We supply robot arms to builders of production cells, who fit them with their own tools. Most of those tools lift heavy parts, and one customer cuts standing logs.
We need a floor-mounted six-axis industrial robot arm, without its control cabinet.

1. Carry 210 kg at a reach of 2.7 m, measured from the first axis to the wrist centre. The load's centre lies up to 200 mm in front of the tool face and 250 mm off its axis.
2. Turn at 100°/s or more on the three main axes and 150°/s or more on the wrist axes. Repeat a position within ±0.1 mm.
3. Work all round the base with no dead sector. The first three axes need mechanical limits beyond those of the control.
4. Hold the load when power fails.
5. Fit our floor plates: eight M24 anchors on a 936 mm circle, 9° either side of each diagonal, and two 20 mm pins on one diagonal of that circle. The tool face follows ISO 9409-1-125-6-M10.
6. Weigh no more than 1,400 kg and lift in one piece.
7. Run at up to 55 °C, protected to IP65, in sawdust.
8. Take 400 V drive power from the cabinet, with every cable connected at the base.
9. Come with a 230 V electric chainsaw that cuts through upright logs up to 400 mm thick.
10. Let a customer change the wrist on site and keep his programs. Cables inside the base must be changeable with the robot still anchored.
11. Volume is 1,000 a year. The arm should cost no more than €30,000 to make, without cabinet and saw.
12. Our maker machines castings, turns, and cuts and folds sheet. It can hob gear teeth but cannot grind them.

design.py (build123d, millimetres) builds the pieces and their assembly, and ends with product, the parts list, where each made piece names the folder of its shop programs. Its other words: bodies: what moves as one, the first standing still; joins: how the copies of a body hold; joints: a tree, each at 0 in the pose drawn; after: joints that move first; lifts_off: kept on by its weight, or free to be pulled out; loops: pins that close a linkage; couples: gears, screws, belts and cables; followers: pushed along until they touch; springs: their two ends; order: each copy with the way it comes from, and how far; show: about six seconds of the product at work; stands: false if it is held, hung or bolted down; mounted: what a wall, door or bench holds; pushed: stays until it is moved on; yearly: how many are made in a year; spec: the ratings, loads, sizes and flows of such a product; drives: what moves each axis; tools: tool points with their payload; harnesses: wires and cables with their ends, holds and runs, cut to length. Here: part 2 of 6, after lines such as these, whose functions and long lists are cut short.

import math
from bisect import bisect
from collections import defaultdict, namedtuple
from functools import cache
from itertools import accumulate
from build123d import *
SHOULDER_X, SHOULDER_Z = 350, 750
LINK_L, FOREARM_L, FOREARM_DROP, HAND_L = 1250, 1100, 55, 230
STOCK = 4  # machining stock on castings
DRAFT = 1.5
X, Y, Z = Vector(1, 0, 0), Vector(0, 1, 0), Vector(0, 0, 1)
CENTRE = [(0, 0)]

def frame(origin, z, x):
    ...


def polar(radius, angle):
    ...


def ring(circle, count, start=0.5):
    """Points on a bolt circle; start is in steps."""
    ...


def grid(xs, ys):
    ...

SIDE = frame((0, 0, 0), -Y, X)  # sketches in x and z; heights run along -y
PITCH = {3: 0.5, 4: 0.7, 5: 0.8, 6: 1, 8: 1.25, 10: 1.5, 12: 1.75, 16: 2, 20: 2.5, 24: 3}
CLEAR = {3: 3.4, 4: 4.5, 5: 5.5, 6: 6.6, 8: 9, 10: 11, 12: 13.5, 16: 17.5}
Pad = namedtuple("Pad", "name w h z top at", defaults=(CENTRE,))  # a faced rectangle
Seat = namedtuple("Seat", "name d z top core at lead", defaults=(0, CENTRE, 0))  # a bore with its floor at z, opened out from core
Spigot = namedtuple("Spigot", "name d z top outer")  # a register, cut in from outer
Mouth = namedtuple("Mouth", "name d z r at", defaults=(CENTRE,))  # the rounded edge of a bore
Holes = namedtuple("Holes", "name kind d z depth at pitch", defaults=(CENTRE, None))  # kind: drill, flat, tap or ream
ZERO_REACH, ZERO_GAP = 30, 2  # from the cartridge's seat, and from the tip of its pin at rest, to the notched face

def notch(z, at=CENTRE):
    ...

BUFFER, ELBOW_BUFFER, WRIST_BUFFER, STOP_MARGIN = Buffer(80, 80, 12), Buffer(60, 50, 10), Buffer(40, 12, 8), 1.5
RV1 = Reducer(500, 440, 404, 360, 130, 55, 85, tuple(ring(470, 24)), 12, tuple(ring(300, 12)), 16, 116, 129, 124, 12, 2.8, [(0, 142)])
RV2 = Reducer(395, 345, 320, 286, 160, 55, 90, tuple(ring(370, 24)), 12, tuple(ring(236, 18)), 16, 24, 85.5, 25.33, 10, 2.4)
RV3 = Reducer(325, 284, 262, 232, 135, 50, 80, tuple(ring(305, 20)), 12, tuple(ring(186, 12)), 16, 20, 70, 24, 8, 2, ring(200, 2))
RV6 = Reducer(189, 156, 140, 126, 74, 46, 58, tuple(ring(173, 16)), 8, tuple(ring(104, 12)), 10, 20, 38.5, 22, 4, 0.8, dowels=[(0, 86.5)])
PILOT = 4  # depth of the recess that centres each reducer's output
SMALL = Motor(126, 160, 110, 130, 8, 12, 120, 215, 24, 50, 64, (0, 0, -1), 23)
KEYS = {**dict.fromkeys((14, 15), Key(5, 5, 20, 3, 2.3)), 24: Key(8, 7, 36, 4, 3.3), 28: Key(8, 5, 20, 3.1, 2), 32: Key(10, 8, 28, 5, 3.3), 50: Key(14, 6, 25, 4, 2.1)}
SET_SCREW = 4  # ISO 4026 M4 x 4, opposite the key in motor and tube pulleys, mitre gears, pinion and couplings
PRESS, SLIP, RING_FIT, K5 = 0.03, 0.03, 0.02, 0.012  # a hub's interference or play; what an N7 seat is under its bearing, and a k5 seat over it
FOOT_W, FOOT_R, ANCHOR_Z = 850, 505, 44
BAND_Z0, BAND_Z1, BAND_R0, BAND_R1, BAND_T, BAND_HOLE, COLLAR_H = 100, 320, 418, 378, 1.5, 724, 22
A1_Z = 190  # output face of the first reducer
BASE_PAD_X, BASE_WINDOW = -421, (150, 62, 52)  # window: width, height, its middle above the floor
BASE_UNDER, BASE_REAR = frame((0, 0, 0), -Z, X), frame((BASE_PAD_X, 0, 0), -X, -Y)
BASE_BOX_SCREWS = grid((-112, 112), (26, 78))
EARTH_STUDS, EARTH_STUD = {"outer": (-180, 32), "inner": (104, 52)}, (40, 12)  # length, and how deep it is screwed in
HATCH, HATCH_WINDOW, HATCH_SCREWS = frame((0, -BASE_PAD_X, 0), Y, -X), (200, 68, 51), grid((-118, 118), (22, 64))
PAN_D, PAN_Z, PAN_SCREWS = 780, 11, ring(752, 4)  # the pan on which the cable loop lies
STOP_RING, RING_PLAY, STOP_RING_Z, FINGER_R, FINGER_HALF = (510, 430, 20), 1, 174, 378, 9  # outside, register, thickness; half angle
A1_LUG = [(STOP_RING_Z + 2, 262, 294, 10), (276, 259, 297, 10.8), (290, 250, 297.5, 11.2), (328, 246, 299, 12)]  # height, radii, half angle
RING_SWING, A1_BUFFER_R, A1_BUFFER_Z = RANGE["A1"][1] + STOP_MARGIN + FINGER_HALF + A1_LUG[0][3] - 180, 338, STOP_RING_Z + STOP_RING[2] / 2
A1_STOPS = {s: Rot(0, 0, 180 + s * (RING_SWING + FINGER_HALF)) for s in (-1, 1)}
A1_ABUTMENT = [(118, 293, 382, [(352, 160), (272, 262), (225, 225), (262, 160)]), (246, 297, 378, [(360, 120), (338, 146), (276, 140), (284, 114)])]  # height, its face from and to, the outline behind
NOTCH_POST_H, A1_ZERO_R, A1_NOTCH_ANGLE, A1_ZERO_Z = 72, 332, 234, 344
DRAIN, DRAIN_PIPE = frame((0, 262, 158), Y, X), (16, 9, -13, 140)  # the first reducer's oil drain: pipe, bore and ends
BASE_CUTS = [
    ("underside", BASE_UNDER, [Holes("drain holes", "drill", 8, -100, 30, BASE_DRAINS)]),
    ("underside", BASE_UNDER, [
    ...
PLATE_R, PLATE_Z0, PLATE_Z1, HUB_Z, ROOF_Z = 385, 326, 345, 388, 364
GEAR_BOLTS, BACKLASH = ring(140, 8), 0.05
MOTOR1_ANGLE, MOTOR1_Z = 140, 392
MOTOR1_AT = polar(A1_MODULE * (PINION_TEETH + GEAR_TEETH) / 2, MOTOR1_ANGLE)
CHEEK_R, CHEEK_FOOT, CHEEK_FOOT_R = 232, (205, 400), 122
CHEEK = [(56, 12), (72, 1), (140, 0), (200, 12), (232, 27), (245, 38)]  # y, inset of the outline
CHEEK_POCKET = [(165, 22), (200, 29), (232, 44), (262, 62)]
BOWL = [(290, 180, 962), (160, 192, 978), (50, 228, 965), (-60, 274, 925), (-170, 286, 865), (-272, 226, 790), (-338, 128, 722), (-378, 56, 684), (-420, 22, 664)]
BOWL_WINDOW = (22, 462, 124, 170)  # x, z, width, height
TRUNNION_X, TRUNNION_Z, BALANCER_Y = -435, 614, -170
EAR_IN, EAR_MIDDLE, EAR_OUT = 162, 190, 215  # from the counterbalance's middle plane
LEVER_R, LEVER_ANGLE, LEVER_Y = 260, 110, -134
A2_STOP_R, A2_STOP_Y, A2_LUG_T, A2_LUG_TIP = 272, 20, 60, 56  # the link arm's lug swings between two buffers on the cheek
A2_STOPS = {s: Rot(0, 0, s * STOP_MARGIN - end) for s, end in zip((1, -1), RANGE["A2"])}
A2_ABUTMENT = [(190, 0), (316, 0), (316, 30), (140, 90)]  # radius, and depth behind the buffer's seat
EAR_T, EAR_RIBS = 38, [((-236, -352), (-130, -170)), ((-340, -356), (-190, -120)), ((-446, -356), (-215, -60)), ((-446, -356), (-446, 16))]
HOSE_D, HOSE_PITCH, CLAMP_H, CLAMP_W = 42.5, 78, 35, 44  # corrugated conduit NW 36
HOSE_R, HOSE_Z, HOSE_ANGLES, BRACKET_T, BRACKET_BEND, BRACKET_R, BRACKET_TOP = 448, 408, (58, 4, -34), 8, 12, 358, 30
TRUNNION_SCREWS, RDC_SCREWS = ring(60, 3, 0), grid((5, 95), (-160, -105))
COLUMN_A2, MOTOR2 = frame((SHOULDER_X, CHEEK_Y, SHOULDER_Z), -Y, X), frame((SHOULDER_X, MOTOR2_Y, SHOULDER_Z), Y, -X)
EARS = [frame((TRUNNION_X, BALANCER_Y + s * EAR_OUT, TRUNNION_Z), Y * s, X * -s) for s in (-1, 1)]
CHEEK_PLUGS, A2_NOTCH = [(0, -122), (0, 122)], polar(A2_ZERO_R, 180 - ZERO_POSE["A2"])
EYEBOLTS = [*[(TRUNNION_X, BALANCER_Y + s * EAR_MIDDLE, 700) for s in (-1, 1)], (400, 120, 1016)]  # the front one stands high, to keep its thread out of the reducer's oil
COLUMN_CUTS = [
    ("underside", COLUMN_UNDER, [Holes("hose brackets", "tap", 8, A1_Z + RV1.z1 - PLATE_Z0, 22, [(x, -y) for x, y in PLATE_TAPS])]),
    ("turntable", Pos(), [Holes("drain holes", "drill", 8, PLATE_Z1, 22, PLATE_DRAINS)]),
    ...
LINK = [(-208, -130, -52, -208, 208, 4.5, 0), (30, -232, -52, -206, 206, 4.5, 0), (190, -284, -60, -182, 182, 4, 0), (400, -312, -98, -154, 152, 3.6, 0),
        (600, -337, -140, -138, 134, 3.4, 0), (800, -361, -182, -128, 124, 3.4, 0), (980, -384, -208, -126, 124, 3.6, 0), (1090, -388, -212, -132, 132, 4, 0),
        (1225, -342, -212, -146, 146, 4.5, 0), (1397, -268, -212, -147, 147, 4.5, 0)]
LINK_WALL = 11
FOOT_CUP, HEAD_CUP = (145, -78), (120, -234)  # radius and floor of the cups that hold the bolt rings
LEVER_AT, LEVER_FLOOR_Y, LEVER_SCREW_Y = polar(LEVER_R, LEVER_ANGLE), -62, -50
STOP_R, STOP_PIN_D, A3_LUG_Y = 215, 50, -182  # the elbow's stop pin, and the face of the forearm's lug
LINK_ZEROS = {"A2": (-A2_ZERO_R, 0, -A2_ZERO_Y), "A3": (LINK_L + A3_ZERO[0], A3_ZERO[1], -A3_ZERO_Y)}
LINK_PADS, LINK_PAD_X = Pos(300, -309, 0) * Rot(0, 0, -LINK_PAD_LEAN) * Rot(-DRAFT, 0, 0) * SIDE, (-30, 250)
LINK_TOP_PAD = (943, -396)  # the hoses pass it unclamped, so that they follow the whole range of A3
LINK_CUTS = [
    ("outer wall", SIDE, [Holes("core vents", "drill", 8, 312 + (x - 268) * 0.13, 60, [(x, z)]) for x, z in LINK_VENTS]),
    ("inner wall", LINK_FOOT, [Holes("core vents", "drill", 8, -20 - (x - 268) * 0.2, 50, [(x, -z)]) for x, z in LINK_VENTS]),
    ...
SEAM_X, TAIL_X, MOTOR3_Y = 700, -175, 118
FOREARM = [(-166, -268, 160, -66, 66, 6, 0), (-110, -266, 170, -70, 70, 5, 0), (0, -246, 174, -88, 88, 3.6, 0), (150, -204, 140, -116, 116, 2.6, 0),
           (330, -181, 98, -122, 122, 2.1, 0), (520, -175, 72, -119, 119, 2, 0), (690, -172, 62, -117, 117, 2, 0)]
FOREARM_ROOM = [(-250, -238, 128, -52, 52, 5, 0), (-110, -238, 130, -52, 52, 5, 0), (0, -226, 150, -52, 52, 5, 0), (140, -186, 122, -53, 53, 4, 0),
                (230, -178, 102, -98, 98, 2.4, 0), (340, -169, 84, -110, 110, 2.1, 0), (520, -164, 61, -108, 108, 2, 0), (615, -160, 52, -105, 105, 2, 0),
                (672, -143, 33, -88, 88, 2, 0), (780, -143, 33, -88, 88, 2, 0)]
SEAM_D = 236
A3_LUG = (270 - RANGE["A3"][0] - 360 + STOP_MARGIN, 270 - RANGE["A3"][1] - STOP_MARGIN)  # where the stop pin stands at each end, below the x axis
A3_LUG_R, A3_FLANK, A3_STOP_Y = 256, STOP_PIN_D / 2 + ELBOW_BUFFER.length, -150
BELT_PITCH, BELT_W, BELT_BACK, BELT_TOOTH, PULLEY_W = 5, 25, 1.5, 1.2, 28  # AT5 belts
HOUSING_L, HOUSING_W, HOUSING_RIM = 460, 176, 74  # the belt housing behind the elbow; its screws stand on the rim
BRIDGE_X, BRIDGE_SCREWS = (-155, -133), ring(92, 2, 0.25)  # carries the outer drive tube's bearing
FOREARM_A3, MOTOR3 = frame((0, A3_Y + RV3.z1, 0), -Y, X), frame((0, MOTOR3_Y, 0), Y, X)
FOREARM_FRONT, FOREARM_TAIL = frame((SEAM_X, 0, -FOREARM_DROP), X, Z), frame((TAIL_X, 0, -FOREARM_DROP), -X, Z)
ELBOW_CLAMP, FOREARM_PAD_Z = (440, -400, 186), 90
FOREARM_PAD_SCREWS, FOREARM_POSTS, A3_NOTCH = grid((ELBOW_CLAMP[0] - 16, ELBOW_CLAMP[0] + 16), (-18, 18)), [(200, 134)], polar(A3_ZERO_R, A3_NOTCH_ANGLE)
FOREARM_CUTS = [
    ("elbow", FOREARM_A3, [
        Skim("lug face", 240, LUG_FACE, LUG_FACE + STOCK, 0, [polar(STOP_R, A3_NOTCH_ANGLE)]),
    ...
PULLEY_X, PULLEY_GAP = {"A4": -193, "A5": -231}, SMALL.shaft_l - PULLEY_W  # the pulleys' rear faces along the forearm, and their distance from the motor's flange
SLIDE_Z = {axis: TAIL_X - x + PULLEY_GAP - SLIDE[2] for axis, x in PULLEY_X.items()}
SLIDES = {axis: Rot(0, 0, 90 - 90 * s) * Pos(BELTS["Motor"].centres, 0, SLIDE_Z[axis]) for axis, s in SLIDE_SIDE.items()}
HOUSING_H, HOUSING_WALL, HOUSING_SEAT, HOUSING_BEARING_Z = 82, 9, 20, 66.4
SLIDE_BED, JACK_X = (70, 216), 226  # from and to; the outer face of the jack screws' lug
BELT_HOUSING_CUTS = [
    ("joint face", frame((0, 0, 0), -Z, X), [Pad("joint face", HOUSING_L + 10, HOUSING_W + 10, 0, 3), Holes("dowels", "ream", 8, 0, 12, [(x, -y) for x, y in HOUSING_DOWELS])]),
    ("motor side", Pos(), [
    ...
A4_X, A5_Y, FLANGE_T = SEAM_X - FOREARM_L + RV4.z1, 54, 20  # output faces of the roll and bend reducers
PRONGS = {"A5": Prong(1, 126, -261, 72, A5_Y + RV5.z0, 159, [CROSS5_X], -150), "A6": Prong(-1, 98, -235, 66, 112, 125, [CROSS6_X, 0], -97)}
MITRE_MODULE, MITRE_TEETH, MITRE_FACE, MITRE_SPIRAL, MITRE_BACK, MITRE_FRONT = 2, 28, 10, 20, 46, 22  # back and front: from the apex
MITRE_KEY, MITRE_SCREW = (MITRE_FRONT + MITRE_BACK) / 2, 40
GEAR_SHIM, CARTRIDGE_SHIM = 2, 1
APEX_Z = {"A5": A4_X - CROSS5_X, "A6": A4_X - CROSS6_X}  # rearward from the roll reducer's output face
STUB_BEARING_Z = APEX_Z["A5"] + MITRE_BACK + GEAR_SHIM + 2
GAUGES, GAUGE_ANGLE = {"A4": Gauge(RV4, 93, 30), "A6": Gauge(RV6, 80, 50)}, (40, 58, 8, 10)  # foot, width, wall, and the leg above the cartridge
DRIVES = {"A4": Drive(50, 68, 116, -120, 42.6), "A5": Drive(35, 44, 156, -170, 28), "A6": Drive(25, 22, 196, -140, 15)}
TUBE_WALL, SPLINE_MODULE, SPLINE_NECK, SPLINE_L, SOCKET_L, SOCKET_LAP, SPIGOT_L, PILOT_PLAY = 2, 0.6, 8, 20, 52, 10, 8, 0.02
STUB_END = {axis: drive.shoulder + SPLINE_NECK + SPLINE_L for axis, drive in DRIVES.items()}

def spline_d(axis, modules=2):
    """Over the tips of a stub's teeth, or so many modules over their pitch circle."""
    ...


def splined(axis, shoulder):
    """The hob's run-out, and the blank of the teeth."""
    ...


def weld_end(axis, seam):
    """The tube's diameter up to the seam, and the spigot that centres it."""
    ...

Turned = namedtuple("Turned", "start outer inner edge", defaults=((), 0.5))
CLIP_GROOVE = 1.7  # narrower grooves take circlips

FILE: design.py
# The inner stub is located both ways by a ball bearing in the middle stub's nose: its inner ring between the gear's shims and a circlip, its outer ring between a shoulder and a circlip
Circlip = namedtuple("Circlip", "groove t wide lug hole gap")
SHAFT_CLIPS, BORE_CLIP = {15: Circlip(14.3, 1, 2.2, 3.6, 1.7, 3.3), 28: Circlip(26.6, 1.5, 3.2, 4.7, 2, 4.5), 35: Circlip(33, 1.5, 3.9, 5.6, 2.5, 5.5)}, Circlip(33.7, 1.2, 3.2, 5.4, 2.5, 6.6)  # DIN 471 and DIN 472 32 x 1.2


def clipped(d, z, end):
    """A shaft with the groove of a circlip that lies against a bearing's face at z."""
    return [(SHAFT_CLIPS[d].groove, z + SHAFT_CLIPS[d].t), (d, end)]


NOSE_Z0 = APEX_Z["A6"] + MITRE_BACK + GEAR_SHIM
NOSE_Z1 = NOSE_Z0 + 9
STUB_FRONT, NOSE_END, NOSE_SEAT = NOSE_Z1 + 3, NOSE_Z1 + 21, 24
STUB_NOSE = Turned(NOSE_Z0 - 4, [(38, NOSE_END)], [(32 - RING_FIT, NOSE_Z1), (28, STUB_FRONT), (NOSE_SEAT, NOSE_END)], 0.4)
NOSE_GROOVE = (BORE_CLIP.groove, NOSE_Z0 - BORE_CLIP.t - 0.1, NOSE_Z0)
STUBS = {"A5": Turned(STUB_FRONT, [(NOSE_SEAT + 2 * PRESS, NOSE_END), (27.5, APEX_Z["A5"] + MITRE_FRONT - 1), (28, STUB_BEARING_Z - 2), (33, STUB_BEARING_Z), (28 + K5, STUB_BEARING_Z + 17.9),
                                   *clipped(28, STUB_BEARING_Z + 18, DRIVES["A5"].shoulder), *splined("A5", DRIVES["A5"].shoulder)], [(16, STUB_END["A5"] - 16), (21 - RING_FIT, STUB_END["A5"])]),
         "A6": Turned(APEX_Z["A6"] + MITRE_FRONT, [(14, NOSE_Z0 + 0.2), (15 + K5, NOSE_Z1 - 0.1), *clipped(15, NOSE_Z1, DRIVES["A6"].shoulder), *splined("A6", DRIVES["A6"].shoulder)])}
STUB_KEYS = {"A5": (28, APEX_Z["A5"] + MITRE_KEY), "A6": (14, APEX_Z["A6"] + MITRE_KEY)}
STUB_SPACER = Turned(STUB_BEARING_Z + 18, [(67.9, 0)], [(60, 0)])
TUBE_SOCKETS = {axis: Turned(0, weld_end(axis, SOCKET_L), [(DRIVES[axis].pilot + PILOT_PLAY, SOCKET_LAP + (axis != "A6")), (spline_d(axis, -2), SOCKET_LAP + SPLINE_NECK + SPLINE_L), (spline_d(axis, 3.5), SOCKET_L + SPIGOT_L)]) for axis in DRIVES}
JOURNAL_D = 50
JOURNALS = {"A4": Turned(PULLEY_X["A4"], [(JOURNAL_D, PULLEY_X["A4"] + PULLEY_W), (55 + K5, BRIDGE_X[0] + 13), (60, BRIDGE_X[0] + 19), *weld_end("A4", DRIVES["A4"].x0)], [(38, DRIVES["A4"].x0 + SPIGOT_L)]),
            "A5": Turned(TAIL_X - HOUSING_BEARING_Z - 12, [(45 + K5, TAIL_X - HOUSING_BEARING_Z), (JOURNAL_D, PULLEY_X["A5"] + PULLEY_W), (56, PULLEY_X["A4"] - 1.5), *weld_end("A5", DRIVES["A5"].x0)],
                         [(38, PULLEY_X["A4"] - 6), (27, DRIVES["A5"].x0 + SPIGOT_L)])}
COUPLING = Turned(12, [(36, 57), (18.4, 61), (DRIVES["A6"].pilot, 72), *splined("A6", 72)], [(SMALL.shaft - PRESS, SMALL.shaft_l + 3)])
TUBE_SPRING = (22, 1.4, DRIVES["A6"].x0 - SOCKET_L - TAIL_X + HOUSING_H - COUPLING.outer[0][1])  # outside, wire and fitted length; it keeps the inner tube on its stub
HUB_SCREW_Z, PINION_SCREW_Z = 22, 42
# ISO 9409-1-125-6-M10: 80 H7 recess, 160 h8 rim, 10 H7 pin hole
TOOL_RECESS = 80
TOOL_FLANGE = Turned(-FLANGE_T - PILOT, [(160, 0)], [(RV6.out + 0.04, -FLANGE_T), (0, -8), (TOOL_RECESS, 0)], 0.8)
TOOL_BOLTS, TOOL_PIN = ring(125, 6, 0), [polar(62.5, 30)]
TOOL_FLANGE_CUTS = [Holes("head seats", "flat", 17.5, 0, 11, RV6.out_bolts), Holes("reducer bolts", "drill", CLEAR[10], -11, 10, RV6.out_bolts),
                    Holes("tool screws", "tap", 10, 0, 13, TOOL_BOLTS), Holes("tool pin", "ream", 10, 0, 11, TOOL_PIN)]
TOOL_RIM_CUTS = [("rim", frame((0, -GAUGES["A6"].notch_r, GAUGES["A6"].height - RV6.z0 - FLANGE_T), -Y, X), [notch(0)])]
STOP_PIN = Turned(-52, [(STOP_PIN_D + 2 * PRESS, 0), (58, 6), (STOP_PIN_D, 70)], (), 1)
SPRING_Z, CLIP_Z, CLIP_T = 2, (-20.8, 16), 0.7  # the gauge spring's floor; the grooves of the gauge pin's two E-clips
ZERO_CARTRIDGE = Turned(-20, [(10.4, -8), (12, -2), (10.4, 0), (20, 12), (14.4, 14), (16, 22)], [(0, SPRING_Z), (10, 22)], 0.4)
ZERO_CARTRIDGE_CUTS = [Holes("pin guide", "ream", 6, SPRING_Z, 23)]
GAUGE_PIN = Turned(ZERO_GAP - ZERO_REACH, [(2, -25), *[row for z in CLIP_Z for row in ((5.96, z), (4, z + 0.8))], (5.96, 21)], (), 0.2)
GAUGE_SPRING, GAUGE_STROKE = (8.6, 0.6, CLIP_Z[1] - SPRING_Z), 3.35  # outside, wire and fitted length
NOTCH_POST = Turned(-15, [(12, -3), (9.4, 0), (20, NOTCH_POST_H)])
POST_H = 54
CABLE_POST = Turned(-10, [(8, -2), (6, 0), (16, POST_H)], (), 0.4)
POST_CUTS = [("side", frame((0, 0, POST_H - 5.5), Y, X), [Holes("tie way", "drill", 6, 8, 17)])]
NOTCH_POST_FLATS, CARTRIDGE_FLATS, POST_FLATS = (17, NOTCH_POST_H - 10, NOTCH_POST_H + 1), (17, 4, 13), (13, POST_H - 10, POST_H + 1)  # across, from, to

# ---------------------------------------------------------------- counterbalance: origin at the trunnion, z along the rod

BURST_BAR = 230  # a bursting disc on the head's oil way lets go into the drum, under the 250 bar that accumulators, gauge and barrel are rated for
BORE, ROD_D, TIE_RODS = 60, 40, grid((-36, 36), (-36, 36))
BLOCK, HEAD_BLOCK, HEAD_Z = (100, 270, 60), (214, 100, 60), 365
ACCUMULATORS = [(-92, 0), (92, 0)]
BARREL_SEAL_Z, GLAND_SEAL_Z, SPIGOT_SEAL_Z = 369.6, 408.6, -472.4
GLAND_D, CUP_GROOVE, ROD_SEAL_Z, WIPER_Z, PISTON_SEAL_Z, GUIDE_W, GUIDE_T, GUIDE_Z = 56, 7.5, 424, 433, -493.5, 9.7, 1.5, (-509, -480)
CUP_SPREAD = 0.8  # how far the sliding lip of a U-cup is bent back when it is fitted


def grooved(d, z, end, floor, width=3.2):
    """A step with an O-ring's groove; the 2.5 rings are squeezed 20%."""
    return [(d, z - width / 2), (floor, z + width / 2), (d, end)]


BARREL = Turned(20, [(69.95, 32), (70, 363), *grooved(69.95, BARREL_SEAL_Z, HEAD_Z + 10, 66)], [(BORE, HEAD_Z + 10)])
GLAND = Turned(398, [(BORE + 1.5, 404), *grooved(GLAND_D + PRESS, GLAND_SEAL_Z, WIPER_Z + 5, GLAND_D - 4)], [(ROD_D + 0.15, WIPER_Z), (ROD_D + 10, WIPER_Z + 5)])
GLAND_GROOVE = (ROD_D + 10, ROD_SEAL_Z - CUP_GROOVE, ROD_SEAL_Z)
PISTON_ROD = Turned(-511, [(24, -484), (19.5, -478), *grooved(ROD_D - 0.05, SPIGOT_SEAL_Z, -464, 36), (ROD_D, -92), (19.5, -86), (24, -58)])  # from the eye's centre
PISTON_GROOVES = [(GUIDE_Z[0], BORE - 2 * GUIDE_T, GUIDE_W), (PISTON_SEAL_Z, BORE - 10, CUP_GROOVE), (GUIDE_Z[1], BORE - 2 * GUIDE_T, GUIDE_W)]
PISTON = Turned(-513, [*[row for z, floor, w in PISTON_GROOVES for row in ((BORE - 0.4, z), (floor, z + w))], (BORE - 0.4, -466)], [(24, -478), (ROD_D, -466)], 0.3)
TRUNNION_PIN = Turned(-118, [(29.95, -79.7), (39.97, 0), (76, 10)])
LEVER_PIN = Turned(-200, [(56, -192), (39.97, LEVER_FLOOR_Y - 2)], (), 1)  # slides in by hand; a screw in its end clamps the rod eye's ball
TRUNNION_PIN_CUTS = [Holes("screws", "drill", CLEAR[8], 10, 11, TRUNNION_SCREWS)]
LEVER_PIN_CUTS = [Holes("end screw", "tap", 12, LEVER_FLOOR_Y - 2, 20)]
LEVER_SPACER = Turned(-148, [(49, LEVER_Y)], [(40.2, LEVER_Y)])
DRUM_R, DRUM_T, DRUM_Z, CAP_DEPTH, CAP_R, CAP_LAP = 150, 1.5, (-200, HEAD_Z + HEAD_BLOCK[2]), 52, 28, 20
CAP_SCREWS, DRUM_SCREW_ANGLES = grid((-65, 65), (-30, 30)), (45, 135, 225, 315)
PORT_Z, FRONT_CAP_HOLE, REAR_CAP_HOLE, DRUM_BAND_Z = 390, GLAND_D + 4, 12, 130
SERVICE_PORTS = [(-80, 0), (80, 0)]  # gauge and filling valve, reached through the front cap
FRONT_CAP_CUTS = [("end", frame((0, 0, -DRUM_T), -Z, X), [Holes("screws", "drill", CLEAR[6], 0, 4, CAP_SCREWS), Holes("service ports", "drill", 22, 0, 4, SERVICE_PORTS)])]
SHELL_Z = (DRUM_Z[0] + CAP_DEPTH - CAP_LAP, DRUM_Z[1] - CAP_DEPTH + CAP_LAP)
SHELL_HOLES = [(90, 0, 42), (270, 0, 42), *[(a, z, 4.5) for a in DRUM_SCREW_ANGLES for z in (SHELL_Z[0] + CAP_LAP / 2, SHELL_Z[1] - CAP_LAP / 2)]]  # angle, z, diameter
BLOCK_CUTS = [("barrel side", frame((0, 0, BLOCK[2] / 2), Z, Y), [Seat("barrel seat", 70, -10, 0, lead=0.6), Holes("tie rods", "drill", CLEAR[12], 0, BLOCK[2] + 1, TIE_RODS)]),
              *[("trunnion", frame((0, s * BLOCK[1] / 2, 0), Y * s, X), [Seat("bush seat", 34, -41, 0, lead=0.6)]) for s in (-1, 1)],
              ("rear", frame((0, 0, -BLOCK[2] / 2), -Z, Y), [Holes("breather way", "drill", 9, 0, BLOCK[2] - 9), Holes("breather", "tap", 10, 0, 10, CENTRE, 1)])]
HEAD_ENDS = [frame((s * HEAD_BLOCK[0] / 2, 0, PORT_Z), X * s, Y) for s in (-1, 1)]
HEAD_CUTS = [("barrel side", frame((0, 0, HEAD_Z), -Z, X), [
                Seat("oil room", BORE + 5, -39, 0), Seat("gland seat", GLAND_D, -HEAD_BLOCK[2] - 1, -39, lead=0.6), Seat("barrel seat", 70, -10, 0, BORE, lead=0.6),
                Holes("tie rods", "tap", 12, 0, 22, TIE_RODS), Holes("accumulator ports", "tap", 18, 0, 19, ACCUMULATORS, 1.5)]),
             ("front", Pos(0, 0, DRUM_Z[1]), [
                Holes("cap screws", "tap", 6, 0, 13, CAP_SCREWS), Holes("oil ways", "drill", 9, 0, DRUM_Z[1] - PORT_Z - 1, SERVICE_PORTS), Holes("service ports", "tap", 10, 0, 12, SERVICE_PORTS, 1)]),
             *[("end", end, [Holes("oil way", "drill", 9, 0, 80), Holes("plug", "tap", 10, 0, 9, CENTRE, 1)]) for end in HEAD_ENDS]]

# ---------------------------------------------------------------- sheet-metal boxes: length, width, height outside

Tray = namedtuple("Tray", "size holes")  # holes: (the wall's angle or None for the floor, size, place)
SHEET_T, LID_PLAY, LID_SCREW_RIM = 2, 0.8, 7  # the lid's play a side, and from its edge to its screws
GASKET_W, GASKET_T, GASKET_SQUEEZE = 10, 6, 0.3  # foam strip on the floor of each lid, which the box's rim presses into


def closed(size):
    """How far a box stands out with its lid on."""
    return size[2] + GASKET_T * (1 - GASKET_SQUEEZE) + SHEET_T


def lid_screws(size):
    return [(angle, u * (size[1] / 2 - 22)) for angle in (0, 180) for u in (-1, 1)]


def box_with_lid(size, lap, holes):
    """lap: how far the lid reaches down over the box."""
    edge = size[2] - lap
    lid = Tray((*(side + 2 * (SHEET_T + LID_PLAY) for side in size[:2]), closed(size) - edge), [(a, 4.5, (u, closed(size) - edge - LID_SCREW_RIM)) for a, u in lid_screws(size)])
    return Tray(size, holes + [(a, 3.3, (u, edge + LID_SCREW_RIM)) for a, u in lid_screws(size)]), lid


# The connector box opens upward. One wall is screwed to the base, the opposite one carries the sockets, and no wire goes to the lid
CONNECTOR_BOX_Z, BASE_WALL, PANEL_WALL, SOCKET_SCREWS = 6, 90, 270, grid((-65, 65), (-16, 16))  # Han 24 B panel cut-out
BASE_GLAND, BASE_GLAND_BORE = (0, BASE_WINDOW[2] - CONNECTOR_BOX_Z), 42
SOCKETS = {"motor": BASE_GLAND, "data": (45, 100), "tool": (-45, 100)}
# The motor socket's frame holds six crimp modules in a row, three of each kind
Modules = namedtuple("Modules", "places contacts amps mm2 x")  # contacts a module, their rating and largest wire, and the middle of the three
MAIN_MODULES, WRIST_MODULES = Modules("abc", 4, 40, 6, 22), Modules("def", 8, 16, 4, -22)
EARTH_BAR, EARTH_BAR_AT, EARTH_WAYS, BAR_STUDS = (10, 104, 12), (112, -24), (8, 10), [(0, -46), (0, 46)]  # ways and their pitch
CONNECTOR_BOX, CONNECTOR_LID = box_with_lid((270, 180, 146), 14, [
    (BASE_WALL, 50.4, BASE_GLAND), *[(BASE_WALL, CLEAR[d], (-u, z - CONNECTOR_BOX_Z)) for d, points in ((6, BASE_BOX_SCREWS), (8, [EARTH_STUDS["inner"]])) for u, z in points],
    (PANEL_WALL, (112, 36, 2), SOCKETS["motor"]), *[(PANEL_WALL, 3.3, (SOCKETS["motor"][0] + u, SOCKETS["motor"][1] + v)) for u, v in SOCKET_SCREWS],
    (PANEL_WALL, 25.4, SOCKETS["data"]), (PANEL_WALL, 25.4, SOCKETS["tool"]), *[(None, 5, (EARTH_BAR_AT[0] + x, EARTH_BAR_AT[1] + y)) for x, y in BAR_STUDS]])
RESOLVER_BOX_AT, RESOLVER_GLAND, GLAND_BORE = (148, -116), (0, 38), 24
BOARD, BOARD_X, BOARD_Z, BOARD_HOLES = (170, 110, 1.6), -85, 12, grid((-79, 0, 79), (-49, 49))
BOARD_PLUGS = [*grid((38, 72), (-30, 0, 30)), (-66, 0)]  # six resolvers and the data line
RESOLVER_BOX, RESOLVER_LID = box_with_lid((400, 144, 112), 46, [  # as deep as the brake can fold it
    (0, 40.4, RESOLVER_GLAND), *[(None, 4.2, (BOARD_X + x, y)) for x, y in BOARD_HOLES],
    *[(None, CLEAR[6], (u - RESOLVER_BOX_AT[0], v - RESOLVER_BOX_AT[1])) for u, v in RDC_SCREWS]])
Angle = namedtuple("Angle", "foot width clamp holes sockets posts", defaults=((), ()))  # clamp: height of the hose clamp's middle
COLUMN_BRACKET = Angle(HOSE_R - CLAMP_H - BRACKET_R + 14, 60, HOSE_Z - PLATE_Z1, grid([BRACKET_R - HOSE_R + CLAMP_H], (-16, 16)))
ELBOW_BRACKET = Angle(34 - ELBOW_CLAMP[1] - CLAMP_H, 68, ELBOW_CLAMP[2] - FOREARM_PAD_Z, [(ELBOW_CLAMP[1] + CLAMP_H - y, x - ELBOW_CLAMP[0]) for x, y in FOREARM_PAD_SCREWS], [(-165, 0)], [(-55, 20)])
BACK_SHELL = (52, 40, 8.5)  # closes the rear of the saw's socket: height and reach of its gland, and the cable that this grips
SHELL_MOUTH = frame((BACK_SHELL[1], 0, BACK_SHELL[0]), X, Y)

# ---------------------------------------------------------------- saw and work

ADAPTER_T = 18
ADAPTER = Turned(-6, [(TOOL_RECESS - 0.05, 0), (160, ADAPTER_T)], [(40, ADAPTER_T)], 1)
ADAPTER_CUTS = [Holes("screws", "drill", CLEAR[10], ADAPTER_T, ADAPTER_T + 1, TOOL_BOLTS), Holes("pin", "ream", 10.1, ADAPTER_T, ADAPTER_T + 1, TOOL_PIN)]
SAW_PLATE_T, SAW_NECK, SAW_BEND_X, SAW_BEND_R, SAW_BEND, SAW_SKEW = 10, 156, 82, 16, 115, -75
SAW_AT = (218, -88)  # front of the saw's case, from the end of the bracket's bend
DRIVER_SLOT = (56, 16, 6, (91, 0))  # lets a driver reach the lowest screw
SAW_TABLE, SAW_SCREWS = [(-6, 62), (-6, -62), (-132, -62), (-132, 62)], grid((-110, -28), (-46, 46))
SAW_CASE, SAW_MOTOR, SAW_MOTOR_AT, SAW_SWITCH = (530, 130, 74), (116, 84, 172), (-206, -6), (125, 50, 115)
SWITCH_FACE, SWITCH_SCREWS = frame((SAW_MOTOR_AT[0] + SAW_MOTOR[0] / 2, SAW_MOTOR_AT[1], -80), X, Y), [(-31, 0), (31, 0)]
SAW_INLET = frame((-105, SAW_MOTOR_AT[1], -152), X, Y)
BAR_L, BAR_W, BAR_Z, KERF_SIDE = 440, 84, 58, 1
LOG_AT, LOG_D, LOG_H, PALLET = (2050, -650), 400, 680, (420, 36)
LOG, BOARD_TURN = Pos(*LOG_AT, PALLET[1]), -12
LOG_BRACKET, LOG_BRACKETS = (45, 80, 60, 4), [Rot(0, 0, a) * Pos(LOG_D / 2 + 3, 0) for a in (45, 135, 225, 315)]  # foot, width, height, wall
LOG_SCREWS = [Pos(26, 0, LOG_BRACKET[3]), frame((LOG_BRACKET[3], 0, 36), X, Y)]  # into the board, and into the log


# ---------------------------------------------------------------- sculpted bodies

def section(x, y0, y1, z0, z1, n, mid, slope, side):
    """The outline across X at x: y0 to y1 wide at height mid, z0 to z1 high. n: 2 an ellipse, 3 full, 6 nearly square; (above, below) if they differ. Both halves lean in from mid by slope, the draft."""
    y, half, edges = (y0 + y1) / 2, (y1 - y0) / 2, []
    for high, power in zip((z1 - mid, z0 - mid), n if isinstance(n, tuple) else (n, n)):
        if abs(high) < 1e-6:
            edges.append(Edge.make_line((x, y1, mid), (x, y0, mid)))
            continue
        lean = min(slope * abs(high), 0.6 * half)
        turns = [k * math.pi / 400 for k in range(401)]
        rise = [abs(math.sin(t)) ** (2 / power) if 0 < k < 400 else 0 for k, t in enumerate(turns)]
        fine = [Vector(x, y + (half - lean * r) * math.copysign(abs(math.cos(t)) ** (2 / power), math.cos(t)), mid + high * r) for t, r in zip(turns, rise)]
        run = [0, *accumulate((b - a).length for a, b in zip(fine, fine[1:]))]
        spots = [(bisect(run, s := run[-1] * k / 12) - 1, s) for k in range(1, 12)]
        points = [fine[0], *(fine[i] + (fine[i + 1] - fine[i]) * ((s - run[i]) / (run[i + 1] - run[i])) for i, s in spots), fine[-1]]
        ways = [Vector(0, -lean, way * high).normalized() * (run[-1] / 12) for way in (1, -1)]
        edges.append(Edge.make_spline(points, ways, parameters=list(range(13)), scale=False))
    return Wire([edges[side < 0], Edge.make_line((x, y0, mid), (x, y1, mid))] if side else edges)


def rounded(s, depth, how):
    """Rows that close the end s over depth: a "dome", a barrel about "y" or "z" (which narrows at its tip, for draft), or "flat" with an edge of that radius."""
    x, y0, y1, z0, z1, n, mid = s
    y, out = (y0 + y1) / 2, []
    for f in (0.12, 0.2, 0.3, 0.4, 0.5, 0.6, 0.7, 0.8, 0.87, 0.93, 0.97, 0.99, 1):
        fy, fz = {"dome": (f, f), "y": (1, f), "z": (f, 1 - (1 - f) ** 4 * 1.3), "flat": (1, 1)}[how]
        edge = abs(depth) * (1 - f) * (how == "flat")
        out.append((x + depth * (1 - math.sqrt(1 - f * f)), y + (y0 - y) * fy + edge, y + (y1 - y) * fy - edge, mid + (z0 - mid) * fz + edge, mid + (z1 - mid) * fz - edge, n, mid))
    return out


def even(rows):
    """Rows at even steps, on curves that pass through the given ones and never overshoot them: a loft through uneven sections bulges."""
    flat = [(*r[:5], *(r[5] if isinstance(r[5], tuple) else (r[5], r[5])), r[6]) for r in rows]
    steps = [math.hypot(b[0] - a[0], max(abs(v - u) for u, v in zip(a[1:5], b[1:5]))) for a, b in zip(flat, flat[1:])]
    rates = [[(v - u) / h for u, v in zip(a, b)] for a, b, h in zip(flat, flat[1:], steps)]
    slopes = [rates[0], *([2 * p * q / (p + q) if p * q > 0 else 0 for p, q in zip(a, b)] for a, b in zip(rates, rates[1:])), rates[-1]]
    out, count = [], min(max(round(sum(steps) / 15), 20), 48)
    for i in range(count):
        s, k = i * sum(steps) / (count - 1), 0
        while k < len(steps) - 1 and s > steps[k]:
            s, k = s - steps[k], k + 1
        t, h = s / steps[k], steps[k]
        r = [(1 + 2 * t) * (1 - t) ** 2 * a + t * (1 - t) ** 2 * h * p + t * t * (3 - 2 * t) * b + t * t * (t - 1) * h * q for a, b, p, q in zip(flat[k], flat[k + 1], slopes[k], slopes[k + 1])]
        out.append((*r[:5], (r[5], r[6]), r[7]))
    return out


def laid(rows, wall, start, end, past):
    rows = [(*r[:5], r[5] if len(r) > 5 else 2.5, r[6] if len(r) > 6 else (r[3] + r[4]) / 2) for r in rows]
    if wall:
        slope = lambda k, i: (rows[min(k + 1, len(rows) - 1)][i] - rows[max(k - 1, 0)][i]) / (rows[min(k + 1, len(rows) - 1)][0] - rows[max(k - 1, 0)][0])
        rows = [(r[0], *(r[i] + wall * math.hypot(1, slope(k, i)) * (1 if i % 2 else -1) for i in range(1, 5)), *r[5:]) for k, r in enumerate(rows)]
    for way, how in ((1, start), (-1, end)):
        first, rest = (rows[0], rows[1:]) if way > 0 else (rows[-1], rows[-2::-1])
        first = (first[0] + way * (wall if how else -past * bool(wall)), *first[1:])
        rows = ((rounded(first, way * max(how[0] - wall, 1), how[1]) if how else [first]) + rest)[::way]
    return even(rows)


def body(rows, wall=0.0, start=None, end=None, side=0, past=1.0, draft=1.5, at=Plane.XY):
    """A smooth solid along X through rows (x, y0, y1, z0, z1, n, mid); n and mid may be left off; mid = z0 (a flat bottom) is for solid bodies with square or dome ends only.
    start, end: (depth, "dome", "y", "z" or "flat") closes that end inside the first or last x, round or with an edge radius, and the next row lies further in than depth; None cuts it square and leaves it open.
    With wall: the room inside, which runs past an open end. side: 1 or -1 gives only what lies above or below mid; a room then reaches 1 past it, so that a half shell is the one less the other. at: where X, Y and Z lie."""
    rows = [(*r[:6], r[6] - side * bool(wall)) for r in laid(rows, wall, start, end, past)]
    near = [(rows[max(k - 1, 0)], rows[min(k + 1, len(rows) - 1)]) for k in range(len(rows))]
    steep = [min(math.hypot(1, max(abs(b[1] - a[1]), abs(b[2] - a[2])) / (b[0] - a[0])), 4) for a, b in near]
    return Solid.make_loft([at * section(*r, math.tan(math.radians(draft)) * s, side) for r, s in zip(rows, steep)])


# ---------------------------------------------------------------- sketches and features that many pieces use

def rod(d, z0, z1, at=(0, 0)):
    return Solid.make_cylinder(d / 2, z1 - z0, Plane((*at, z0)))


def rods(d, z0, z1, points):
    return [rod(d, z0, z1, p) for p in points]


def outline(points, radius=0):
    """A polygon in x and y, with rounded corners."""
    face = Face(Wire.make_polygon([(x, y, 0) for x, y in points]))
    return face.fillet_2d(radius, face.vertices()) if radius else face


def revolved(profile, radius=0):
    """A solid about z from (r, z) points; corners off the axis are rounded."""
    face = Face(Wire.make_polygon([(r, 0, z) for r, z in profile]))
    if radius:
        face = face.fillet_2d(radius, [v for v in face.vertices() if v.X > 0.01])
    return Solid.revolve(face, 360, Axis.Z)


def tube(d, bore, z0, z1):
    return revolved([(bore / 2, z0), (d / 2, z0), (d / 2, z1), (bore / 2, z1)])


def slab(face, z0, z1):
    return Solid.extrude(Pos(0, 0, z0) * face, (0, 0, z1 - z0))


def oblong(w, h, radius=0, at=(0, 0)):
    return Pos(at) * outline([(-w / 2, -h / 2), (w / 2, -h / 2), (w / 2, h / 2), (-w / 2, h / 2)], radius)


def pear(a, ra, b, rb):
    """Two circles and their outer tangents."""
    a, b = Vector(a), Vector(b)
    along = (b - a).normalized()
    lean = (ra - rb) / (b - a).length
    left, right = (along * lean + Z.cross(along) * s * math.sqrt(1 - lean * lean) for s in (1, -1))
    return Face(Wire([Edge.make_three_point_arc(a + left * ra, a - along * ra, a + right * ra), Edge.make_line(a + right * ra, b + right * rb),
                      Edge.make_three_point_arc(b + right * rb, b + along * rb, b + left * rb), Edge.make_line(b + left * rb, a + left * ra)]))


def stack(levels, ruled=False):
    """A loft through (z, face) levels."""
    return Solid.make_loft([(Pos(0, 0, z) * face).outer_wire() for z, face in levels], ruled)


def drafted(w, h, radius, at, z0, z1, angle=DRAFT):
    """A rounded block that narrows both ways from z = 0."""
    lean = 2 * math.tan(math.radians(angle))
    return stack([(z, oblong(w - lean * abs(z), h - lean * abs(z), radius, at)) for z in (z0, 0, z1)], True)


def hole_profile(f):
    """Threads stand at their major diameter; the tap drill goes three pitches on, the drill before a reamer 2 mm."""
    r, end = f.d / 2, f.z - f.depth
    if f.kind == "flat":
        return [(0, f.z), (r, f.z), (r, end), (0, end)]
    pitch = f.pitch or PITCH.get(f.d, 0)
    core, past = {"drill": (r, 0), "tap": (r - pitch / 2, 3 * pitch), "ream": (r - 0.125, 2)}[f.kind]
    return [(0, f.z), (r, f.z), (r, end), *([(core, end), (core, end - past)] if past else []), (0, end - past - core * math.tan(math.radians(20)))]


def cuts(features, side=Pos()):
    """What the machining of one side takes away."""
    for f in features:
        if isinstance(f, Holes):
            tool = revolved(hole_profile(f))
        elif isinstance(f, Pad):
            tool = slab(oblong(f.w, f.h), f.z, f.top)
        elif isinstance(f, Spigot):
            tool = tube(f.outer, f.d, f.z, f.top)
        elif isinstance(f, Mouth):
            tool = rod(f.d + 2 * f.r, f.z - f.r, f.z) - Pos(0, 0, f.z - f.r) * Solid.make_torus(f.d / 2 + f.r, f.r)
        elif isinstance(f, Seat) and f.lead:
            tool = revolved([(0, f.z), (f.d / 2, f.z), (f.d / 2, f.top - f.lead), (f.d / 2 + f.lead, f.top), (0, f.top)])
        else:
            tool = rod(f.d, f.z, f.top + 0.5)
        yield from (side * Pos(p) * tool for p in getattr(f, "at", CENTRE))


def machine(sides):
    for _, side, features in sides:
        if features:
            add(list(cuts(features, side)), mode=Mode.SUBTRACT, clean=False)


def steps(start, rows, edge, way):
    """(r, z) points of a stepped outside (way 1) or bore (way -1), with every exposed corner chamfered but the rims of a clip's groove."""
    points, beyond = [], -way * math.inf
    starts = [start, *(end for _, end in rows)]
    sizes = [beyond, *(math.inf if way > 0 and end - z < CLIP_GROOVE else d / 2 for (d, end), z in zip(rows, starts)), beyond]
    for k, (d, end) in enumerate(rows):
        r = d / 2
        first, last = (d > 0 and way * (r - other) > edge + 0.2 for other in (sizes[k], sizes[k + 2]))
        points += [(r - way * edge, start), (r, start + edge)] if first else [(r, start)]
        points += [(r, end - edge), (r - way * edge, end)] if last else [(r, end)]
        start = end
    return points


def turned_profile(t):
    end = t.outer[-1][1]
    inner = [*t.inner, *([(0, end)] if not t.inner or t.inner[-1][1] < end else [])]
    return steps(t.start, t.outer, t.edge, 1), steps(t.start, inner, t.edge, -1)


def turn(t):
    outside, inside = turned_profile(t)
    revolve(Plane.XZ * outline(outside + inside[::-1]), Axis.Z)


def key_shape(d, z):
    """A round-ended key, or its seat, in the +x side of a shaft."""
    w, h, length, seat, _ = KEYS[d]
    return frame((d / 2 - seat, 0, z), X, Z) * slab(pear(((w - length) / 2, 0), w / 2, ((length - w) / 2, 0), w / 2), 0, h)


def keyway_top(d):
    return d / 2 + KEYS[d].way


def keyway(d, z0, z1):
    return slab(oblong(keyway_top(d), KEYS[d].w, at=(keyway_top(d) / 2, 0)), z0, z1)


def set_screw_cuts(d, bore, z):
    return [("hub", frame((0, 0, z), -X, Z), [Holes("set screw", "tap", SET_SCREW, d / 2, (d - bore) / 2 + 2)])]


def hexagon(flats, z0, z1):
    return slab(outline(ring(flats / math.cos(math.pi / 6), 6, 0)), z0, z1)


def flats(across, z0, z1):
    return [slab(oblong(60, 20, at=(0, s * (across / 2 + 10))), z0, z1) for s in (-1, 1)]


def half_tooth(module, teeth, radius, backlash):
    """Half the angle that a 20 degree involute tooth takes up at a radius."""
    involute = lambda a: math.tan(a) - a
    pitch = module * teeth / 2
    base = pitch * math.cos(math.radians(20))
    return (math.pi * module / 2 - backlash) / (2 * pitch) + involute(math.radians(20)) - involute(math.acos(min(base / radius, 1)))


def toothed(module, teeth, backlash, heights):
    """Points round a gear, with a tooth on +x; heights: in modules above the pitch circle."""
    flank = [(r, math.degrees(half_tooth(module, teeth, r, backlash))) for r in (module * (teeth / 2 + h) for h in heights)]
    return [polar(r, 360 * k / teeth + a) for k in range(teeth) for r, a in [(r, -a) for r, a in flank] + flank[::-1]]


def spur_outline(module, teeth):
    return outline(toothed(module, teeth, BACKLASH, (-1.25, -0.65, -0.3, 0.1, 0.55, 1) if teeth < 50 else (-1.25, 0.1, 1)))


def spline_gaps(axis, end):
    """What the hob takes from a stub that ends at z = end."""
    teeth = outline(toothed(SPLINE_MODULE, DRIVES[axis].teeth, BACKLASH, (-1.25, 0, 1.05)))
    return rod(spline_d(axis) + 2, end - SPLINE_L, end + 1) - slab(teeth, end - SPLINE_L, end + 1)


def spline_broach(axis):
    return toothed(SPLINE_MODULE, DRIVES[axis].teeth, -BACKLASH, (-1.25, 0, 1.25))


# ---------------------------------------------------------------- castings: skin, cored rooms, machining

def a1_abutment(side):
    face = lambda z: BUFFER.length + (z - A1_BUFFER_Z) * math.tan(math.radians(DRAFT))
    return A1_STOPS[side] * stack([(z, outline([(x, side * y) for x, y in [(r0, face(z)), (r1, face(z)), *behind]])) for z, r0, r1, behind in A1_ABUTMENT], True)

@cache
def base_skin():
    top = A1_Z + PILOT + STOCK
    with BuildPart() as skin:
        add(revolved([(0, -STOCK), (FOOT_R, -STOCK), (FOOT_R - 1.5, 30), (FOOT_R - 4, 37), (FOOT_R - 10, 43), (442, 78), (430, 89), (BAND_R0 + 6, BAND_Z0 + 3), (BAND_R0 + 3.5, BAND_Z0 + 6),
                      (BAND_R0 + 3, BAND_Z0 + COLLAR_H), (305, 126), (290, 131), (235, 167), (234, STOP_RING_Z + 3), (220, STOP_RING_Z + STOCK), (219, top), (0, top)]))
        add([a1_abutment(side) for side in A1_STOPS])
        add(Pos(0, 0, 130) * drafted(32, 100, 6, (0, DRAIN.position.Y - 49), -1, 41))
        add(Pos(0, 0, -STOCK) * drafted(FOOT_W, FOOT_W, 20, (0, 0), -10, 270, 1.2), mode=Mode.INTERSECT)
        add([side * slab(oblong(600, 120, at=(0, 50)), 0, 10) for side in (BASE_REAR, HATCH)], mode=Mode.SUBTRACT)  # flats for the connector box and the hatch cover
    return skin.part


def base_rooms():
    lugs = [slab(pear(p, 14, Vector(p) * 1.2, 18), PAN_Z, 130) for p in PAN_SCREWS]
    drain_rib = Pos(0, 0, 160) * drafted(30, 130, 8, (0, 190), -16, 1)
    return [(revolved([(0, -40), (435, -40), (436, -STOCK), (435, 44), (425, 54), (0, 54)]) & Pos(0, 0, -STOCK) * drafted(800, 800, 0, (0, 0), -50, 70)) - lugs,
            revolved([(0, -40), (406, -40), (407, -STOCK), (402, 107), (290, 115), (205, 158), (41, 158), (39, 240), (0, 240)], 8) - lugs - drain_rib,
            *[side * slab(oblong(w, h, 20, (0, z)), -40, 30) for side, (w, h, z) in ((BASE_REAR, BASE_WINDOW), (HATCH, HATCH_WINDOW))]]


def make_base():
    with BuildPart() as base:
        add(base_skin())
        for room in base_rooms():
            add(room, mode=Mode.SUBTRACT)
        machine(BASE_CUTS)
    return base.part


def cheek(levels):
    return SIDE * stack([(-y, pear((SHOULDER_X, SHOULDER_Z), CHEEK_R - inset, CHEEK_FOOT, CHEEK_FOOT_R - inset)) for y, inset in levels])


def bowl_wall():
    wires = []
    for k, (x, y, top) in enumerate(BOWL):
        before, after = BOWL[max(k - 1, 0)], BOWL[min(k + 1, len(BOWL) - 1)]
        across = Z.cross(Vector(after[0] - before[0], after[1] - before[1], 0)).normalized()
        foot, crown, half = Vector(x, y, PLATE_Z0 + 6), Vector(x, y, top - 5), 5 + (top - PLATE_Z0) / 150
        wires.append(Wire([Edge.make_line(foot - across * half, foot + across * half), Edge.make_line(foot + across * half, crown + across * 5),
                           Edge.make_three_point_arc(crown + across * 5, crown + Z * 5, crown - across * 5), Edge.make_line(crown - across * 5, foot - across * half)]))
    return Solid.make_loft(wires)


def dish(low, high):
    """A layer that lies on the turntable and rises beyond its rim."""
    line = [(0, PLATE_Z0 + 4), (PLATE_R - 8, PLATE_Z0 + 4), (700, PLATE_Z0 + 80)]
    return revolved([(r, z + low) for r, z in line] + [(r, z + high) for r, z in line[::-1]])


@cache
def column_skin():
    under, above = A1_Z + RV1.z1 - STOCK, slab(oblong(2000, 2000), PLATE_Z0 + 4, 1200)
    with BuildPart() as skin:
        add(revolved([(0, under), (253, under), (255, PLATE_Z0 - 8), (263, PLATE_Z0), (PLATE_R, PLATE_Z0), (PLATE_R - 0.5, PLATE_Z1 - 4), (PLATE_R - 4, PLATE_Z1), (328, PLATE_Z1),
                      (285, 351), (256, 366), (238, 384), (226, HUB_Z), (0, HUB_Z)]))
        add(Pos(MOTOR1_AT) * revolved([(0, PLATE_Z0 + 8), (127, PLATE_Z0 + 8), (123, MOTOR1_Z + STOCK), (0, MOTOR1_Z + STOCK)]))
        add(slab(outline([(-466, 62), (-466, -384), (-170, -384), (-180, -200), (-290, 110)], 36), PLATE_Z0, 480) & dish(-3, 22))  # outrigger
        add(cheek(CHEEK) & above)
        add(COLUMN_A2 * rod(444, -24, STOCK))
        add(stack([(z, outline([polar(r0, -a), polar(r1, -a), polar(r1, a), polar(r0, a)])) for z, r0, r1, a in A1_LUG], True))
        add([COLUMN_A2 * (place * slab(outline([(r, s * (A2_LUG_T / 2 + BUFFER.length + back)) for r, back in A2_ABUTMENT], 4), -80, NOTCH_POST_H) - rod(2 * CHEEK_R - 4, -8, 90))
             for s, place in A2_STOPS.items()])
        add(COLUMN_A2 * rod(40, -24, STOCK, A2_NOTCH))
        add(bowl_wall())
        for a, b in EAR_RIBS:
            add(stack([(PLATE_Z0, pear(a, 14, b, 14)), (398, pear(a, 12, b, 12)), (402, pear(a, 8, b, 8))], True) & dish(4, 600))
        for s, ear, foot, half in zip((-1, 1), EARS, (128, 112), (EAR_T / 2, 14)):
            middle = -BALANCER_Y - s * EAR_MIDDLE
            blade = [(middle + y, pear((TRUNNION_X, TRUNNION_Z + 40), 44 - inset, (foot - 463, 370), foot - inset)) for y, inset in ((-half, 5), (5 - half, 0), (half - 5, 0), (half, 5))]
            add(SIDE * stack(blade, True) & dish(4, 600))
            add(ear * revolved([(0, EAR_IN - EAR_OUT), (42, EAR_IN - EAR_OUT), (42, STOCK), (0, STOCK)], 3))
        add([Pos(p) * revolved([(0, -58), (22, -58), (27, -30), (27, 0), (0, 0)]) for p in EYEBOLTS])
        add(EARS[0] * slab(oblong(116, 82, 12, (50, -132)), -30, STOCK))
    return skin.part


def column_rooms():
    r1, r2, (x, z, w, h) = RV1.body / 2, RV2.body / 2, BOWL_WINDOW
    above = revolved([(0, 393), (240, 393), (272, 360), (800, 360), (800, 1100), (0, 1100)])
    return [revolved([(0, 230), (r1 - STOCK - 2, 230), (r1 - STOCK, 310), (r1 + 2, 316), (r1 + 2, ROOF_Z - 4), (r1 - 2, ROOF_Z), (47, ROOF_Z), (45, 420), (0, 420)]),
            COLUMN_A2 * revolved([(0, -81), (140, -81), (156, -104), (212, -104), (212, -42), (r2 - STOCK, -42), (r2 - STOCK, 20), (0, 20)], 8),
            cheek(CHEEK_POCKET) & above,
            (cheek([(72, 24), (180, 23)]) & Pos(0, 0, 2) * above) - COLUMN_A2 * rod(448, -150, 0),
            SIDE * slab(oblong(w, h, 50, (x, z)), -320, -196)]


def make_column():
    with BuildPart() as column:
        add(column_skin())
        for room in column_rooms():
            add(room, mode=Mode.SUBTRACT)
        machine(COLUMN_CUTS)
    return column.part


@cache
def link_arm_skin():
    with BuildPart() as skin:
        add(body(LINK, start=(208, "y"), end=(147, "y")))
        foot, head = drafted(900, 114, 5, (0, -87.2), -320, 320, 1.05), drafted(900, 62, 5, (LINK_L, -221.2), -280, 280, 1.05)
        add(SIDE * slab(pear((26, 0), 186, LEVER_AT, 48), 20, 160) & foot)  # hub and counterbalance lever
        add(SIDE * rod(270, 180, 245, (LINK_L, 0)) & head)
        add(SIDE * slab(pear((LINK_L, 0), 100, (LINK_L, STOP_R), 46), 180, 270) & head)  # ear of the elbow's stop pin
        add(drafted(64, 178, 6, (A2_STOP_R, A2_LUG_TIP - 87), -A2_LUG_T / 2, A2_LUG_T / 2))  # the shoulder's stop lug, and its web
        add(stack([(z, oblong(w, deep, 6, (A2_STOP_R, deep / 2 - 126))) for z, w, deep in ((-132, 58, 24), (-A2_LUG_T / 2, 68, 100), (0, 70, 101), (A2_LUG_T / 2, 68, 100), (132, 58, 24))], True))
        add(SIDE * slab(pear((-120, 0), 60, LINK_ZEROS["A2"][:2], 16), 20, 80) & drafted(900, 26, 5, (0, -44), -100, 100, 1.05))  # ears of the zero cartridges
        add(SIDE * slab(pear((LINK_L, 0), 100, LINK_ZEROS["A3"][:2], 16), 180, 260) & drafted(900, 29, 5, (LINK_L, -205.5), -260, 260, 1.05))
        add([LINK_PADS * Rot(DRAFT - 90, 0, 0) * drafted(62, 46, 8, (x, 23), -24, 76) for x in LINK_PAD_X])
        add(Pos(LINK_TOP_PAD) * drafted(70, 40, 6, (0, 20), -24, 70, 1.05))
    return skin.part


def link_arm_rooms():
    cups = [SIDE * Pos(x, 0) * revolved([(0, -y), (r, -y), (r + (y + 440) / 30, 440), (0, 440)], 4) for x, (r, y) in ((0, FOOT_CUP), (LINK_L, HEAD_CUP))]
    shank = body([(-20, -212, -58, -204, 204, 4.5, 0), *LINK[2:7], (1130, -380, -212, -134, 134, 4, 0)], LINK_WALL, start=(55, "flat"), end=(55, "flat"))
    foot = SIDE * (rod(352, 70, 116) + rod(374, 88, 116) + slab(pear((26, 0), 160, LEVER_AT, 30), 62, 124) - rod(80, 50, 130, LEVER_AT))
    windows = [frame((x, y, 0), X, Z) * slab(pear((-30, 0), 36, (30, 0), 36), -70, 70) for x, y in ((170, -160), (1110, -298))]
    return [*cups, shank - slab(oblong(200, 200, at=(-50, -216)), -300, 300) + foot - SIDE * rod(2 * FOOT_CUP[0] + 32, 40, 300), *windows]


def make_link_arm():
    with BuildPart() as arm:
        add(link_arm_skin())
        for room in link_arm_rooms():
            add(room, mode=Mode.SUBTRACT)
        machine(LINK_CUTS)
    return arm.part


def stop_lug(inset):
    """The lug under the elbow; the stop pin meets the buffer on one of its flanks at each end of the range."""
    corner = lambda angle, r, side: tuple((Rot(0, 0, -angle) * Pos(r, side * (A3_FLANK + inset))).position)[:2]
    front, rear = A3_LUG
    return outline([corner(front, 140, -1), corner(front, A3_LUG_R - 2.2 * inset, -1), corner(rear, A3_LUG_R - 2.2 * inset, 1), corner(rear, 140, 1)], 8)


@cache
def forearm_skin():
    with BuildPart() as skin:
        add(body(FOREARM, at=Plane.XZ))
        add(SIDE * stack([(-50, stop_lug(20)), *[(y, stop_lug((y + A3_STOP_Y) * math.tan(math.radians(DRAFT)))) for y in (0, 3 - A3_LUG_Y)]], True))
        add(FOREARM_A3 * revolved([(0, -119), (170, -119), (166, STOCK), (0, STOCK)]))
        add(SIDE * drafted(44, 30, 6, (330, -176), -22, 22))  # spare boss under the tube
        add(MOTOR3 * revolved([(0, -110), (150, -110), (126, -20), (124, STOCK), (0, STOCK)]))
        add(SIDE * drafted(50, HOUSING_L + 4, 5, (TAIL_X + 4, -FOREARM_DROP), -HOUSING_W / 2, HOUSING_W / 2) - FOREARM_TAIL * rod(600, 5.9, 40))
        add(FOREARM_FRONT * revolved([(0, -50), (112, -50), (SEAM_D / 2, -24), (SEAM_D / 2, 12), (0, 12)]) & SIDE * drafted(400, 500, 5, (SEAM_X + 5.5 - 200, 0), -130, 130))
        add([slab(oblong(72, 72, 8, (ELBOW_CLAMP[0], 0)), 40, FOREARM_PAD_Z), *[rod(30, 100, z, (x, 0)) for x, z in FOREARM_POSTS]])
    return skin.part


def forearm_rooms():
    bridge = frame((0, 0, -FOREARM_DROP), X, Z) * (slab(oblong(104, 200), *BRIDGE_X) - rod(62, *BRIDGE_X))
    seal_boss = FOREARM_A3 * revolved([(0, -82), (44, -82), (56, -60), (0, -60)])
    lug = SIDE * (slab(stop_lug(22), 20, -A3_LUG_Y - 16) - rod(364, 0, 200))
    return [body(FOREARM_ROOM, at=Plane.XZ, draft=0) + lug - bridge - seal_boss,
            FOREARM_A3 * revolved([(0, -58), (RV3.body / 2 - 6, -58), (RV3.body / 2 - STOCK, STOCK - 1), (169, STOCK - 1), (171, 90), (0, 90)]),
            MOTOR3 * revolved([(0, -80), (118, -80), (110, -36), (0, -30)]) - bridge + MOTOR3 * revolved([(0, -40), (80, -40), (78, 50), (0, 50)])]


def make_forearm():
    with BuildPart() as arm:
        add(forearm_skin())
        for room in forearm_rooms():
            add(room, mode=Mode.SUBTRACT)
        machine(FOREARM_CUTS)
    return arm.part


@cache
def belt_housing_skin():
    a4, a5, top, (near, far) = SLIDE_Z["A4"] + 3, SLIDE_Z["A5"] + 3, HOUSING_H + 3, SLIDE_BED
    half = lambda s, bed: [(s * (near - 2.5), top), (s * (near - 1), bed), (s * (far + 1), bed), (s * (far + 1.3), bed + 9), (s * 240, bed + 9), (s * 240, -3)]
    with BuildPart() as skin:
        add(Pos(0, 0, -3) * drafted(HOUSING_L, HOUSING_W, 8, (0, 0), -1, 100))
        add(SIDE * slab(outline(half(1, a4) + half(-1, a5)[::-1]), -100, 100), mode=Mode.INTERSECT)
    return skin.part


def belt_housing_room():
    a4, a5 = (SLIDE_Z[axis] - HOUSING_WALL for axis in SLIDES)
    return Pos(0, 0, -3) * drafted(392, 124, 24, (0, 0), -24, 70) & SIDE * slab(outline([(210, -24), (210, a4), (60, a4), (58.5, a5), (-210, a5), (-210, -24)]), -80, 80)


def make_belt_housing():
    with BuildPart() as housing:
        add(belt_housing_skin())
        add(belt_housing_room(), mode=Mode.SUBTRACT)
        machine(BELT_HOUSING_CUTS)
    return housing.part


def prong(axis, inset=0):
    p = PRONGS[axis]
    return pear((0, 0), p.r - inset, (p.tail_x, 0), p.tail_r - inset)
